**Kick-off: 10-inch 1U fibre patch panel**

Installers who fit out small wall cabinets need a panel that ends an incoming fibre cable and presents it as patch ports. We expect to make 3,000 a year.

**Ports.** 32 SC ports to IEC 61754-4 for angle-polished single-mode fibre, in the usual green. Customers use duplex cords, so ports come in pairs 12.7 mm apart. Pigtails plug in from inside, patch cords from outside. Unused ports must be closed against dust at both ends. A 40 N pull on a patch cord must not release the plug or its port.

**Rack.** 10-inch rails with 222.25 mm clear between them, and M6 screws at 236.5 x 31.75 mm. The front is nominally 254 mm wide and at most 44.45 mm high (1U, IEC 60297). At most 190 mm behind the rails. The rails' front faces are the only support.

**Inside.** Splice cassettes have a central hole for an M5 thread. Stacks from 2 to 30 mm high must be clamped without tools. Cassettes and cable weigh up to 20 N. Spare fibre must be coiled at a radius of 30 mm or more.

**Cable.** It enters from either side. Cables up to 9 mm must go in with their fibres already spliced, without threading. Some customers fit a PG 16 gland (22.5 mm thread) instead. The cable must be tied down inside.

**Service.** The panel is opened perhaps once a year. It must come out to the front with a screwdriver. One pair of ports must be replaceable while its neighbours stay plugged in.

**General.** Dry indoor cabinet, no power. At most 1 kg without cassettes and cable. The choice of processes and suppliers is open.

**Design reasoning**

**1. What the brief loads**

The panel hangs from its front. Twenty newtons of cassettes, about 100 mm behind the rails, make 2 N·m. Over the 31.75 mm between the screws that is 63 N, or 32 N on each lower screw. The other load is 40 N on a cord, which runs from plug to latch, housing, retainer and front plate. Every piece in that chain needs a check.

**2. Thirty-two ports between the rails**

I use 16 duplex adapters, upright in one row at 12 mm pitch. The last openings end 94.9 mm from the middle. The body is 212 mm wide and leaves 5.1 mm to each rail.

Lying flat, the adapters need three rows of six columns, since five columns make only 30 ports. With 34.7 mm flanges side by side, the last openings end 99.9 mm from the middle, 11.3 mm short of the rail. A corner tab as wide as mine, 10.5 mm with the side wall, would leave 0.8 mm to the rail.

**3. A fixed open tray**

A drawer would save four screws at each opening, but it needs runners. For one opening a year I choose a fixed tray without a lid.

It is one blank of 1 mm DC01 steel, 167 mm deep. The front plate runs out into the ears. Flanges of 16 mm at the front and 12 mm at the rear stiffen the top edges. About 69,000 mm² of sheet at 7.85 g/cm³ weighs 0.54 kg. At 1.5 mm thick it would weigh 0.81 kg and bring the panel to about 0.92 kg. That would resist rough handling better, but takes up nearly all of the mass limit.

**4. Holding an adapter that can be changed alone**

Two screws per adapter would mean 32 screws, reached between patched cords. Instead, a spring clip on each adapter snaps behind the plate. The flange's screw holes and the plate's pilot holes stay as an option.

- The clip is 0.2 mm stainless 301. Its two tongues are 7.5 mm long and stand out at 5.5 degrees.
- Their tips reach 13.5 mm from the adapter's centre. The coated opening ends at 13.0 mm, so each catches 0.5 mm.
- Pressing a tongue in by that 0.5 mm costs 1.5 x 0.2 x 0.5 / 7.5² = 0.27% strain, which is elastic.
- A friction coefficient of 0.1 holds a slope of up to 5.7 degrees. That is only 0.2 degrees over the tongues' own, on an assumed friction, so it isn't shown that the tips won't skid on the plate. Before release, the friction on the powder and the spread of the bend have to be measured, and the tongues set at a smaller angle if these use up the margin.
- There are 7 mm above and below the tongues for tweezers, or about 4.6 mm where two lips on the front flange bend down.

The rear half of the adapter must pass the opening with the clip's back on it: 9.3 + 0.2 = 9.5 mm in 9.69 mm. So only the front half has a wider step at its flange.

**5. Latching the plug inside a closed port**

The hooks face inward, at the bottom of a narrow port. Moulded in one with the housing, they would be undercuts that no straight core can free. The housing's glass-filled PBT is also too brittle for them. So each port end gets its own acetal insert, with two fingers and a tube, trapped between the housing halves.

- A hook lifts 0.75 mm, and the housing leaves about 1.0 mm behind it. With a rigid root the strain would be 1.5 x 1.1 x 0.75 / 6² = 3.4%. The base gives as well, so I estimate about 2%, still to be tested.
- Under 40 N, each finger carries 20 N about 0.85 mm off its middle. At the 3.9 x 0.95 mm neck that is 29 MPa of bending plus 5 MPa of tension.
- The catches lie 7.0 mm from the optical plane, so the plugs' own springs press the ferrules together.

A zirconia split sleeve, 3.2 x 11.4 mm, aligns the ferrules. It floats 0.15 mm across and 0.3 mm along, so the ferrules set its position and not the mouldings.

**6. Closing the adapter**

The halves are PBT-GF30 and are welded ultrasonically. Four pegs, 0.2 mm a side over their holes, locate and hold them. A ridge 0.3 mm high runs round both ports. The pegs alone give 4 x π x 1.6 x 0.8 = 16 mm² of shear area, so 40 N makes 2.5 MPa on average.

**7. Cassettes, fibre and cable**

An M5 x 40 stud stands 102 mm behind the front face. A through-bolt's head would hang below the floor, and 1U leaves only 0.75 mm over the front's height. So the stud is clinched flush. A flat knurled nut, 20 mm across, clamps by hand. The thread's lead angle is about 3 degrees, so it locks itself.

A 30 mm coil round the stud leaves 60 mm to the adapters for the inner plugs.

Each side wall has a 23 mm round seat for the gland. A 10.5 mm slot runs from it to the top edge, so that a spliced cable drops in. Three pressed bridges, one in each side wall and one in the rear wall, take cable ties.

**8. Keeping dust out**

All 64 port ends get an LDPE cap with ribs 0.12 mm over the port's size, and a key that fills the plug's key slot. The inner caps have an 8 mm tab, because their heads sit under the front flange.

**Making it at 3,000 panels a year**

- **Tray:** turret punched, folded, spot welded at four corner tabs and powder coated. This needs no dedicated press tool. Openings are punched 9.85 x 26.2 mm to allow 0.08 mm of coat on each face. The webs between them are 2.15 mm. The front tabs start 23.7 mm up the side walls, because in the flat blank the ears lie below them.
- **Housings, 48,000 of each half:** injection moulded with 0.5 degree of draft and walls from about 0.8 mm. The rear half needs side cores for the clip's recesses.
- **Latch inserts, 192,000:** injection moulded, parted through the tube so that hooks and wings draw. Core pins form the bore.
- **Clips, 48,000:** progressive die, with bends of 0.8 mm inside radius, four times the thickness.
- **Caps, 96,000 of each kind:** injection moulded in a two-part mould.
- **Bought:** stud, nut and split sleeves.

**Order of assembly**

1. Punch, fold and spot weld the tray.
2. Press in the stud from below, mask its thread and coat the tray.
3. Lay two inserts in each housing half and two sleeves in the rear half's tubes. Close and weld.
4. Push the clip on from the side, then fit four caps.
5. Snap the 16 adapters in from the front, keys all to the same side.
6. Run on the nut.

**Check against the brief**

- **32 green ports in pairs 12.7 mm apart:** met, with housings moulded in green. Fit with SC plugs is to be tested with gauges.
- **Rack and front size:** met, at 254 x 43.7 mm before the powder adds about 0.16 mm, under the 44.45 mm allowed, with a 212 mm body between rails 222.25 mm apart and M6 slots at 236.5 x 31.75 mm.
- **190 mm behind the rails:** met, at 166 mm.
- **1 kg:** met, at about 0.65 kg.
- **20 N inside:** to be tested. I estimate 80 MPa in the ears and 0.3 mm of sag at the rear edge.
- **40 N on a cord:** to be tested. I estimate that it opens each hook by 0.4 mm of its 0.75, so the latch is the weak link and not the clip, provided that the clip's tongues don't skid, which is still open.
- **Stacks of 2 to 30 mm, without tools:** met. The nut clamps from 1 to 33 mm with its full thread engaged.
- **30 mm fibre radius:** met. There are 61 mm from the stud to the rear bridge.
- **9 mm cable, PG 16 gland, either side:** met. The coated slot is 10.3 mm and the seat 22.8 mm.
- **Cable tied down:** met, by the three bridges, with 1.8 mm behind each for the tie.
- **Dust:** every port end has a cap. Their grip is to be tested.
- **Dry cabinet, no power:** met. The steel is coated, plated or stainless, and nothing is electrical.
- **One pair changed alone:** met once the panel is out, with tweezers from inside, in the 4.6 to 7 mm above and below the tongues. Getting it out depends on the next point.
- **Out to the front:** partly missed. Four screws free the panel, but a cable leaving sideways meets the rail after about 130 mm, less the rail's depth. It must then be untied and lifted out of its slot, or its gland undone, and a unit right above leaves only 44.45 - 41.7 = 2.75 mm over the side wall to lift it through. Before the tray is released for production, the cable's way out must change so that it can follow the panel to the front, with or without a gland. Straight through the rear wall, it would have only 190 - 166 = 24 mm for the gland and the cable's bend. So the tray's depth and rear corners have to be worked out together, with room kept for the 30 mm coil and for a cable from either side. The model doesn't have this change yet: its cable still leaves through the side walls.

Two more weak spots stay open, both estimates still to be tested. About 50 N on the rear edge, or 250 N sideways, would bend the 1 mm ears. The buyer has yet to say what handling the panel must survive; if it is more than this, the ears need stiffening or 1.5 mm sheet. And until an adapter is in the plate, some 2 N sideways can push its clip off, so the clip's hooks must turn in further than their 70 degrees.

design.py (build123d, millimetres) builds the pieces and their assembly, and ends with product, the parts list, where each made piece names the folder of its shop programs. Its other words: bodies: what moves as one, the first standing still; joins: how the copies of a body hold; joints: a tree, each at 0 in the pose drawn; loose: taken away before the rest moves; flexible: thin and springy; order: each copy with the way it comes from, and how far; show: about six seconds of the product at work; stands: false if it is held, hung or bolted down; mounted: what a wall, door or bench holds; comes_out: pulls right out; carries: the load of its use; yearly: how many are made in a year; spec: the ratings, loads, sizes and flows of such a product; tools: tool points with their payload.

FILE: design.py
from math import cos, radians, sin, tan

from build123d import *


# Tray: x = 0 in the middle, y = 0 at the front face, z = 0 under the floor
sheet, bend_r = 1.0, 0.7
bend_out = bend_r + sheet
tray_w, tray_d, wall_h = 212, 167, 41.7
floor_x = tray_w / 2 - bend_out  # where the side bends begin
front_w, front_h, ear_r = 254, 43.7, 3  # 10-inch rack, 1U of IEC 60297
rack_x, rack_z, slot_l, slot_w = 236.5, 31.75, 12, 6.5  # 10-inch rack rails, M6 screws
front_flange_w, front_flange, rear_flange = 211, 16, 12
lip_x, lip_w, lip_l, lip_angle = 43, 34, 10.5, 15
ear_gap = 1  # the cut that parts each ear from the floor's bend and, in the flat blank, from the side wall
rear_tab_w, rear_tab_z = 8, (2 * bend_out, 34)  # two 3 mm spot welds, by a cranked electrode
front_tab_w, front_tab_z = 10.5, (front_w / 2 + ear_gap - floor_x, wall_h)  # two 4 mm spot welds, likewise
front_tab_y, rear_tab_y = sheet + bend_out, tray_d - sheet - bend_out  # where the tabs' bends begin
relief_w, corner_gap = 1.5, 0.3
entry_d, entry_y, entry_z, entry_slot = 23, 143.5, 17, 10.5  # seats a PG 16 gland, thread 22.5; cables to 10 drop in
cutout_y = 87
bridge_l, bridge_w, bridge_h, bridge_y, bridge_z = 21, 4, 3, 102, 26
adapters, adapter_pitch, axis_z = 16, 12, front_h / 2
opening_w, opening_h = 9.85, 26.2  # SC duplex cut-out, 9.7 x 26.05 once coated
pilot_d = 1.8  # for the adapters' optional 2.2 tapping screws

# Cassette clamp: an M5 clinch stud, and a flat knurled nut to DIN 467
stud_d, stud_pitch, stud_l, stud_plain, stud_y, stud_chamfer = 5, 0.8, 40, 2, 102, 0.6
stud_bite = 0.08
nut_d, nut_h, nut_z, nut_chamfer, knurls, knurl_depth = 20, 5, 24, 0.7, 60, 0.35
collar_d, collar_h = 10, 1

# SC duplex adapter, IEC 61754-4: z runs along the ports from the weld face, which is the optical plane; x across the narrow way
draft = 0.5
flange_w, flange_l, flange_t, flange_r, screw_pitch, screw_d = 9.5, 34.7, 1.5, 1.5, 30.7, 2.3
body_w, body_l, body_h, body_r, step_h = 9.3, 25.8, 13.7, 0.3, 4.3
land_h = flange_t + sheet  # the rear half has no step, so that it passes the opening with the clip's back; its recesses begin behind the plate
port_pitch, port_w, port_l, mouth_h, lead_in = 12.7, 7.5, 9.1, 4.2, (0.25, 0.5)
key_w, key_depth = 2.1, 7.8
room_w, room_l, room_r = 5.6, 10.8, 0.5  # room for the latch fingers, between four lands that guide the plug
divider_slot = (5.4, 1.4, 3.2)  # cores out the divider between the mouths
seat_w, seat_l, base_t, base_play, base_lift, base_chamfer = 7.7, 11.4, 1.3, 0.1, 0.03, 0.15  # the latch insert's base and its seat
gate_pocket_l, gate_pocket_depth = 4, 0.5  # in the base's side, keeps the gate's vestige off the seat
peg_d, peg_shear, peg_depth, peg_pilot, peg_grid = 1.6, 0.2, 0.8, 0.3, (5.8, 28.4)  # four shear welds, 0.2 a side over their holes
ridge_w, ridge_h, ridge_grid = 0.35, 0.3, (8.6, 25)  # energy director round both seats
tube_d, tube_h, tube_bore, tube_bore_h, tube_mouth, tube_chamfer = 4.75, 6.5, 3.35, 5.85, 2.7, 0.25
finger_w, finger_gap, finger_h, finger_r = 3.9, 6.8, 9, 0.25
finger_root, finger_neck, finger_tip = 1.1, 0.95, 0.5  # its thickness at the base, at the hook and at the end
hook_gap, hook_z, hook_land = 5.3, 6.95, 0.6  # the catch lies 7.0 from the optical plane once a plug pulls the base against its lands
wing_w, wing_ramp = 5.1, 0.35  # the cams of the plug's grip lift each finger by two wings
sleeve_d, sleeve_bore, sleeve_l, sleeve_slit = 3.2, 2.5, 11.4, 0.5
clip_t, clip_r, clip_w, clip_span, clip_play = 0.2, 0.8, 10, 25.2, 0.04
clip_hook_x, clip_hook, clip_hook_angle = 4.1, 1, 70  # its hooks lie within the body's width
clip_pinch, clip_lead = 2, 1.4  # degrees that its legs stand closer when free, and the bevels that spread them
tongue_w, tongue_l, tongue_angle, tongue_slit = 5, 7.5, 5.5, 0.5  # under the friction angle, so that its tip doesn't skid on the plate
tongue_back = 0.45  # room for the thickest sheet and its two coats of powder
cap_w, cap_l, cap_t, cap_r, cap_edge_r = 9.1, 12.3, 2.2, 0.4, 0.3
cap_depth, cap_wall, cap_crown, cap_key_t, cap_play = 3, 1.0, 1.4, 1.1, 0.2
cap_grip, cap_rib_d, cap_rib_pitch, cap_rib_taper = 0.12, 1.0, 4, 1.0  # ribs that are this much wider than the port
pull_w, pull_t, pull_l, pull_r = 7, 1.4, 8, 0.5  # the inner caps' tab

ON_BASE, HANGING = (Align.CENTER, Align.CENTER, Align.MIN), (Align.CENTER, Align.CENTER, Align.MAX)
ports = [(0, -port_pitch / 2), (0, port_pitch / 2)]


def folded(*points, thickness=sheet, radius=bend_r):
    """The section of a bent sheet, from the corners of its middle line."""
    with BuildSketch() as section:
        with BuildLine():
            FilletPolyline(*points, radius=radius + thickness / 2)
        trace(line_width=thickness)
    return section.sketch


def make_tray():
    mid = sheet / 2
    side, rear, top = tray_w / 2 - mid, tray_d - mid, front_h - mid
    lip_y = front_flange + mid
    lip_tip = (lip_y + lip_l * cos(radians(lip_angle)), top - lip_l * sin(radians(lip_angle)))
    with BuildPart() as tray:
        # right half: the floor, and the rear wall with its flange
        spine = folded((mid, axis_z), (mid, mid), (rear, mid), (rear, wall_h - mid), (tray_d - rear_flange, wall_h - mid))
        extrude(Plane.YZ * spine, floor_x, dir=(1, 0, 0))
        # side wall, with the cable entry, the cut-out across its bend and the relief of its rear tab
        wall = folded((0, mid), (side, mid), (side, wall_h))
        extrude(Plane.XZ.offset(-front_tab_y) * wall, rear_tab_y - front_tab_y, dir=(0, 1, 0))
        with BuildSketch(Plane.YZ.offset(tray_w / 2)):
            with Locations((rear_tab_y, rear_tab_z[1])):
                Rectangle(bend_out - corner_gap, wall_h - rear_tab_z[1], align=Align.MIN)
        extrude(amount=-sheet)
        with BuildSketch(Plane.YZ.offset(tray_w / 2)):
            with Locations((entry_y, entry_z), (cutout_y, 0)):
                Circle(entry_d / 2)
            with Locations((entry_y - entry_d / 2, entry_z)):
                Rectangle(entry_slot, wall_h, align=Align.MIN)
            with Locations((rear_tab_y, rear_tab_z[1] + relief_w / 2)):
                SlotCenterPoint((bend_out, 0), (0, 0), relief_w)
        extrude(amount=-bend_out, mode=Mode.SUBTRACT)
        with Locations((floor_x, cutout_y)):
            Cylinder(entry_d / 2, bend_out, align=ON_BASE, mode=Mode.SUBTRACT)
        # between its bends the rear wall is wider, and closes the corner
        with Locations((0, tray_d - sheet, bend_out)):
            Box(tray_w / 2, sheet, wall_h - 2 * bend_out, align=Align.MIN)
        # corner tabs, spot welded to the front plate and the rear wall before coating
        for tab_w, (low, high), y, inward in ((front_tab_w, front_tab_z, mid + sheet, 1), (rear_tab_w, rear_tab_z, rear - sheet, -1)):
            tab = folded((side, y + inward * bend_out), (side, y), (tray_w / 2 - tab_w, y))
            extrude(Plane.XY.offset(low) * tab, high - low, dir=(0, 0, 1))
        # front plate with its ear, top flange and lip
        with BuildSketch(Plane.XZ) as plate:
            Rectangle(front_w / 2, front_h, align=Align.MIN)
            fillet(plate.vertices().group_by(Axis.X)[-1], ear_r)
            for low, bend_end, relief in ((0, floor_x, ear_gap), (front_h - bend_out, front_flange_w / 2, relief_w)):
                with Locations((0, low)):  # room for each bend, and a round-ended relief where it meets the ear
                    Rectangle(bend_end, bend_out, align=Align.MIN, mode=Mode.SUBTRACT)
                with Locations((bend_end + relief / 2, low + bend_out / 2)):
                    SlotCenterToCenter(bend_out, relief, rotation=90, mode=Mode.SUBTRACT)
            with Locations((rack_x / 2, axis_z - rack_z / 2), (rack_x / 2, axis_z + rack_z / 2)):
                SlotOverall(slot_l, slot_w, mode=Mode.SUBTRACT)
        extrude(amount=-sheet)
        flange = folded((mid, axis_z), (mid, top), (front_flange, top))
        extrude(Plane.YZ * flange, front_flange_w / 2, dir=(1, 0, 0))
        lip = folded((front_flange, top), (lip_y, top), lip_tip)
        extrude(Plane.YZ.offset(lip_x) * lip, lip_w / 2, both=True)
        mirror(about=Plane.YZ)
        # cable-tie bridges, pressed inward from the side walls and the rear wall
        end, crest = bridge_l / 2, bridge_l / 2 - bridge_h
        strap = folded((-end - sheet, mid), (-end, mid), (-crest, mid + bridge_h),
                       (crest, mid + bridge_h), (end, mid), (end + sheet, mid))
        for x, y, turn in ((tray_w / 2, bridge_y, 90), (0, tray_d, 180), (-tray_w / 2, bridge_y, 270)):
            place = Pos(x, y, bridge_z) * Rot(0, 0, turn)
            with Locations(place):
                Box(bridge_l + 2 * sheet, 2 * sheet, bridge_w, mode=Mode.SUBTRACT)
            extrude(place * strap, bridge_w / 2, both=True)
        # adapter openings and the stud's hole
        with BuildSketch(Plane.XZ):
            with Locations((0, axis_z)):
                with GridLocations(adapter_pitch, 0, adapters, 1):
                    Rectangle(opening_w, opening_h)
                with GridLocations(adapter_pitch, screw_pitch, adapters, 2):
                    Circle(pilot_d / 2)
        extrude(amount=-sheet, mode=Mode.SUBTRACT)
        with Locations((0, stud_y)):
            Cylinder(stud_d / 2, sheet, align=ON_BASE, mode=Mode.SUBTRACT)
    return tray.part


def make_stud():
    with BuildPart() as stud:
        Cylinder(stud_d / 2, stud_l, align=ON_BASE)
        chamfer(stud.edges().sort_by(Axis.Z)[-1], stud_chamfer)
        Cylinder((stud_d + stud_bite) / 2, sheet, align=ON_BASE)
    return stud.part


def make_knurled_nut():
    with BuildPart() as nut:
        with Locations((0, 0, collar_h)):
            Cylinder(nut_d / 2, nut_h - collar_h, align=ON_BASE)
        chamfer(nut.edges().filter_by(GeomType.CIRCLE), nut_chamfer)
        Cylinder(collar_d / 2, collar_h, align=ON_BASE)
        with BuildSketch():
            with PolarLocations(nut_d / 2, knurls):
                RegularPolygon(knurl_depth, 4)
            Circle(stud_d / 2)
        extrude(amount=nut_h, mode=Mode.SUBTRACT)
    return nut.part


def latch_rooms():
    """The hollows behind the two mouths: the plug's way, room for the fingers, and a seat for the insert's base."""
    room_h = body_h - mouth_h
    with BuildPart() as rooms:
        with BuildSketch(Plane.XY.offset(room_h)):
            with Locations(ports):
                Rectangle(port_w, port_l)
        extrude(amount=-room_h, taper=-draft)
        with BuildSketch(Plane.XY.offset(room_h)):
            with Locations(ports):
                RectangleRounded(room_w, room_l, room_r)
        extrude(amount=-room_h, taper=-draft)
        with BuildSketch():
            with Locations(ports):
                RectangleRounded(seat_w, seat_l, room_r)
        extrude(amount=base_t + base_lift)
    return rooms.part


def housing(*steps):
    """What both halves of the adapter share. A step is the width and height of a wider foot of the body."""
    with BuildPart() as half:
        with BuildSketch():
            RectangleRounded(flange_w, flange_l, flange_r)
            with GridLocations(0, screw_pitch, 1, 2):
                Circle(screw_d / 2, mode=Mode.SUBTRACT)
        extrude(amount=flange_t)
        for width, height in (*steps, (body_w, body_h)):
            with BuildSketch(Plane.XY.offset(flange_t)):
                RectangleRounded(width, body_l, body_r)
            extrude(amount=height - flange_t, taper=draft)
        add(latch_rooms(), mode=Mode.SUBTRACT)
        # mouths, with lead-ins and key slots
        with BuildSketch(Plane.XY.offset(body_h)):
            with Locations(ports):
                Rectangle(port_w, port_l)
        extrude(amount=-mouth_h, mode=Mode.SUBTRACT)
        end = half.faces().sort_by(Axis.Z)[-1]
        chamfer([edge for mouth in end.inner_wires() for edge in mouth.edges()], *lead_in, reference=end)
        with BuildSketch(Plane.XY.offset(body_h - key_depth)):
            with Locations([(port_w / 2, y) for _, y in ports]):
                Rectangle(2 * (body_w - port_w), key_w)
        extrude(amount=key_depth, taper=-draft, mode=Mode.SUBTRACT)
        with Locations((0, 0, body_h)):
            Box(*divider_slot, align=HANGING, mode=Mode.SUBTRACT)
    return half.part


def make_front_housing():
    with BuildPart() as front:
        add(housing((flange_w, step_h)))
        # pegs and ridges as moulded, before the weld melts them; the pegs' tips pilot the halves
        with GridLocations(*peg_grid, 2, 2):
            Cylinder(peg_d / 2 + peg_shear, peg_depth, align=HANGING)
            with Locations((0, 0, -peg_depth)):
                Cone(peg_d / 2 - peg_shear, peg_d / 2, peg_pilot, align=HANGING)
        across, along = ridge_grid
        for plane, span, count, length in ((Plane.XZ, across, 2, along), (Plane.YZ, along / 2, 3, across)):
            with BuildSketch(plane):
                with GridLocations(span, 0, count, 1):
                    Polygon((-ridge_w / 2, 0), (0, -ridge_h), (ridge_w / 2, 0), align=None)
            extrude(amount=length / 2, both=True)
    return front.part


def make_rear_housing():
    end, bevel = clip_span / 2, (body_w / 2 - clip_hook_x) * tan(radians(clip_hook_angle))
    with BuildPart() as rear:
        add(housing())
        with GridLocations(*peg_grid, 2, 2):  # for the pegs; the melt gathers round their tips
            Cylinder(peg_d / 2, flange_t, align=ON_BASE, mode=Mode.SUBTRACT)
        with BuildSketch(Plane.XY.offset(land_h)) as recesses:  # for the clip: a lead-in, then its leg and its hook
            Polygon((-body_w / 2, 0), (-body_w / 2, end - clip_lead), (clip_lead - body_w / 2, end), (clip_hook_x, end),
                    (body_w / 2, end - bevel), (body_w, end - bevel), (body_w, body_l), (-body_w, body_l), (-body_w, 0), align=None)
            fillet(recesses.vertices().group_by(Axis.Y)[-2], clip_r)
            mirror(about=Plane.XZ)
        extrude(amount=clip_w + 2 * clip_play, dir=(0, 0, 1), mode=Mode.SUBTRACT)
    return rear.part


def make_latch_insert():
    inner, hook, root = finger_gap / 2, hook_gap / 2, base_t - 0.05
    outer, foot = inner + finger_root, room_l / 2 - finger_r
    head = [(inner + finger_neck, hook_z), (inner + finger_tip, finger_h), (inner, finger_h), (hook, hook_z + hook_land)]
    with BuildPart() as insert:
        with BuildSketch():
            RectangleRounded(seat_w - base_play, seat_l - base_play, room_r)
            with Locations(((seat_w - base_play) / 2, 0)):
                RectangleRounded(2 * gate_pocket_depth, gate_pocket_l, finger_r, mode=Mode.SUBTRACT)
        extrude(amount=base_t)
        chamfer(insert.edges().filter_by(Plane.XY), base_chamfer)
        with BuildSketch(Plane.YZ):  # draft on both its faces
            Rectangle(seat_l, base_t, align=(Align.CENTER, Align.MIN))
        extrude(amount=seat_w / 2, both=True, taper=draft, mode=Mode.INTERSECT)
        with BuildSketch(Plane.YZ) as fingers:  # two fingers, each with a ramp and a hook
            Polygon((0, base_t / 2), (foot, base_t / 2), (foot, root), (outer, root), *head,
                    (hook, hook_z), (inner, hook_z), (inner, root), (0, root), align=None)
            fillet(fingers.vertices().group_by(Axis.Y)[1].sort_by(Axis.X)[1:3], finger_r)
            mirror(about=Plane.YZ)
        extrude(amount=finger_w / 2, both=True)
        with BuildSketch(Plane.YZ):  # wings beside each hook, ramped both ways
            Polygon(*head, (hook, hook_z + wing_ramp), (hook + wing_ramp, hook_z), align=None)
            mirror(about=Plane.YZ)
        extrude(amount=wing_w / 2, both=True)
        # the tube holds half of the sleeve behind a shoulder
        with Locations((0, 0, root)):
            Cylinder(tube_d / 2, tube_h - root, align=ON_BASE)
        Cylinder(tube_mouth / 2, tube_h, align=ON_BASE, mode=Mode.SUBTRACT)
        Cylinder(tube_bore / 2, tube_bore_h, align=ON_BASE, mode=Mode.SUBTRACT)
        chamfer(insert.edges().filter_by(GeomType.CIRCLE).group_by(Axis.Z)[-1], tube_chamfer)
    return insert.part


def make_split_sleeve():
    with BuildPart() as sleeve:
        with BuildSketch():
            Circle(sleeve_d / 2)
            Circle(sleeve_bore / 2, mode=Mode.SUBTRACT)
            Rectangle(sleeve_d, sleeve_slit, align=(Align.MIN, Align.CENTER), mode=Mode.SUBTRACT)
        extrude(amount=sleeve_l / 2, both=True)
    return sleeve.part


def make_panel_clip():
    back, leg = -(body_w + clip_t) / 2, (clip_span + clip_t) / 2
    hook_turn, tongue_turn = radians(clip_hook_angle), radians(tongue_angle)
    knee = clip_hook_x + clip_t / 2 * tan(hook_turn / 2)
    hook_end = (knee + clip_hook * cos(hook_turn), leg - clip_hook * sin(hook_turn))
    root = tongue_back + tongue_l
    tip = (leg + tongue_l * sin(tongue_turn), root - tongue_l * cos(tongue_turn))
    with BuildPart() as clip:
        band = folded((back, 0), (back, leg), (knee, leg), hook_end, thickness=clip_t, radius=clip_r)
        extrude(band, clip_w, dir=(0, 0, 1))
        with BuildSketch(Plane.XZ):  # a tongue in each leg springs out behind the front plate
            Rectangle(tongue_w + 2 * tongue_slit, root + tongue_slit, align=(Align.CENTER, Align.MIN))
        extrude(amount=-clip_span, mode=Mode.SUBTRACT)
        tongue = folded((leg, clip_w), (leg, root), tip, thickness=clip_t, radius=clip_r)
        extrude(Plane.YZ * tongue, tongue_w / 2, both=True)
        mirror(about=Plane.XZ)
    return clip.part


def make_dust_cap():
    rib_l = cap_depth - lead_in[0] - cap_rib_taper
    with BuildPart() as cap:
        with BuildSketch():
            RectangleRounded(cap_w, cap_l, cap_r)
        extrude(amount=cap_t)
        fillet(cap.edges().group_by(Axis.Z)[-1], cap_edge_r)
        with BuildSketch():  # hollow spigot, whose walls give as its eight ribs enter the port
            RectangleRounded(port_w - cap_play, port_l - cap_play, cap_r)
        extrude(amount=-cap_depth)
        chamfer(cap.edges().group_by(Axis.Z)[0], lead_in[0])
        for across, along in ((port_w + cap_grip - cap_rib_d, cap_rib_pitch), (cap_rib_pitch, port_l + cap_grip - cap_rib_d)):
            with GridLocations(across, along, 2, 2):
                Cylinder(cap_rib_d / 2, rib_l, align=HANGING)
                with Locations((0, 0, -rib_l)):  # each tapers into the spigot
                    Cone(cap_rib_d / 4, cap_rib_d / 2, cap_rib_taper, align=HANGING)
        with BuildSketch(Plane.XY.offset(-cap_depth)):
            RectangleRounded(port_w - 2 * cap_wall, port_l - 2 * cap_wall, cap_r)
        extrude(amount=cap_depth + cap_t - cap_crown, taper=draft, mode=Mode.SUBTRACT)
        with BuildSketch():  # a key closes the port's slot
            with Locations((port_w / 2, 0)):
                Rectangle(cap_key_t, key_w - cap_play)
        extrude(amount=cap_play - key_depth, taper=draft)
    return cap.part


def make_inner_dust_cap():  # its tab reaches out from under the tray's flange
    with BuildPart() as cap:
        add(make_dust_cap())
        with BuildSketch(Plane.XY.offset(cap_t)):
            RectangleRounded(pull_w, pull_t, pull_r)
        extrude(amount=pull_l, taper=draft)
    return cap.part


# Each adapter's weld face, looking to the front and to the rear
columns = [Pos(adapter_pitch * (n - (adapters - 1) / 2), -flange_t, axis_z) for n in range(adapters)]
fronts = [column * Rot(90, 0, 0) for column in columns]
rears = [column * Rot(-90, 0, 0) for column in columns]
front_ports = [half * Pos(*port) for half in fronts for port in ports]
rear_ports = [half * Pos(*port) for half in rears for port in reversed(ports)]

if __name__ == "__main__":
    front_housing, rear_housing, insert = make_front_housing(), make_rear_housing(), make_latch_insert()
    sleeve, clip, cap, inner_cap = make_split_sleeve(), make_panel_clip(), make_dust_cap(), make_inner_dust_cap()
    assembly = Compound(children=[
        Location() * make_tray(),  # Tray-1
        Pos(0, stud_y, 0) * make_stud(),  # Stud-1
        Pos(0, stud_y, nut_z) * make_knurled_nut(),  # Knurled nut-1
        *[half * front_housing for half in fronts],  # Front housing
        *[half * rear_housing for half in rears],  # Rear housing
        *[port * insert for port in front_ports + rear_ports],  # Latch insert
        *[port * sleeve for port in front_ports],  # Split sleeve
        *[half * Pos(0, 0, land_h + clip_play) * clip for half in rears],  # Panel clip
        *[port * Pos(0, 0, body_h) * cap for port in front_ports],  # Dust cap
        *[port * Pos(0, 0, body_h) * inner_cap for port in rear_ports],  # Inner dust cap
    ])

FRONT, REAR, LEFT, UP = [0, -1, 0], [0, 1, 0], [-1, 0, 0], [0, 0, 1]
pulled = [15, 16, 17, 18]
joins, fitting = [["Stud-1", "Tray-1", "press"]], []  # clinched before coating, with its thread masked
for n in range(1, adapters + 1):
    front_half, rear_half, its_clip = f"Front housing-{n}", f"Rear housing-{n}", f"Panel clip-{n}"
    outside = (2 * n - 1, 2 * n)
    inside = [k + len(front_ports) for k in outside]
    joins += [[front_half, rear_half, "weld"],  # ultrasonic
              [its_clip, rear_half, "snap"], [its_clip, "Tray-1", "snap"],  # tweezers on both tongues free the adapter again
              *[[f"Dust cap-{k}", front_half, "press"] for k in outside if k not in pulled],
              *[[f"Inner dust cap-{k}", rear_half, "press"] for k in outside]]
    fitting += [{"group": f"adapter {n}", "steps": [
        {"put": [rear_half]},
        {"put": [f"Latch insert-{k}" for k in inside], "from": FRONT, "travel": body_h},
        {"put": [f"Split sleeve-{k}" for k in outside], "from": FRONT, "travel": body_h},
        {"group": f"front {n}", "steps": [
            {"put": [front_half]},
            {"put": [f"Latch insert-{k}" for k in outside], "from": REAR, "travel": body_h}]},
        {"put": [f"@front {n}"], "from": FRONT, "travel": body_h},
        {"put": [its_clip], "from": LEFT, "travel": body_h},
        {"put": [f"Dust cap-{k}" for k in outside], "from": FRONT, "travel": body_h},
        {"put": [f"Inner dust cap-{k}" for k in outside], "from": REAR, "travel": body_h}]},
        {"put": [f"@adapter {n}"], "from": FRONT, "travel": 2 * body_h}]

product = {
    "name": "10-inch 1U fibre patch panel, 16 SC duplex",
    "yearly": 3000,
    "pieces": {
        "Tray": {"folder": "tray", "material": "steel DC01", "finish": "#d5d6d4 paint"},  # powder coat, RAL 7035
        "Stud": {"bought": "STUD M5x40", "finish": "zinc steel"},
        "Knurled nut": {"bought": "flat knurled nut M5, DIN 467", "material": "steel", "finish": "zinc steel", "grams": 9,
                        "threads": [{"male": False, "d": stud_d, "pitch": stud_pitch, "from": [0, 0, 0], "to": [0, 0, nut_h]}]},
        "Front housing": {"folder": "front_housing", "material": "PBT-GF30", "finish": "#1ea83c plastic"},
        "Rear housing": {"folder": "rear_housing", "material": "PBT-GF30", "finish": "#1ea83c plastic"},
        "Latch insert": {"folder": "latch_insert", "material": "acetal (POM)", "finish": "#1ea83c plastic"},
        "Split sleeve": {"bought": "zirconia split sleeve for 2.5 ferrules, 3.2 x 11.4", "material": "ceramic", "finish": "white ceramic", "grams": 0.2},
        "Panel clip": {"folder": "panel_clip", "material": "stainless spring steel 301", "finish": "stainless steel", "flexible": True},
        "Dust cap": {"folder": "dust_cap", "material": "LDPE", "finish": "#17181f plastic", "flexible": True},  # only its spigot gives
        "Inner dust cap": {"folder": "inner_dust_cap", "material": "LDPE", "finish": "#17181f plastic", "flexible": True},
    },
    "bodies": {"panel": ["Tray-1"], "nut": ["Knurled nut-1"], **{f"cap {k}": [f"Dust cap-{k}"] for k in pulled}},
    "joins": joins,
    "joints": [
        {"name": "clamp", "type": "screw", "on": "panel", "moves": "nut", "at": [0, stud_y, nut_z], "axis": UP,
         "pitch": stud_pitch, "range": [360 * (stud_plain - nut_z) / stud_pitch, 360 * (stud_l - nut_z) / stud_pitch], "comes_out": True},
        *[{"name": f"uncap {k}", "type": "slide", "on": "panel", "moves": f"cap {k}", "at": list(front_ports[k - 1].position),
           "axis": FRONT, "range": [0, 25], "loose": True} for k in pulled]],
    "order": [{"put": ["Tray-1"]}, {"put": ["Stud-1"], "from": [0, 0, -1], "travel": stud_l + 2}, *fitting,
              {"put": ["Knurled nut-1"], "from": UP, "travel": stud_l - nut_z + 2}],
    "show": [{"move": {"clamp": -360 * 20 / stud_pitch}, "seconds": 2},
             {"move": {f"uncap {k}": 25 for k in pulled}, "seconds": 1.5},
             {"move": {f"uncap {k}": 0 for k in pulled}, "seconds": 1},
             {"move": {"clamp": 0}, "seconds": 1.5}],
    "carries": [{"on": ["Tray-1"], "newtons": 20}],  # splice cassettes and cable
    "stands": False, "mounted": ["Tray-1"],  # by its ears alone, on four M6 screws that belong to the rack
    "spec": {"size": [front_w, None, front_h], "grams": 650, "watts": 0,
             "mates": [["Tray-1", "rack 10 1U"], ["Front housing-1", "SC duplex adapter"], ["Stud-1", "M5"]],
             "swap": {"pull": FRONT, "grip": "Tray-1", "tools": True}},
}
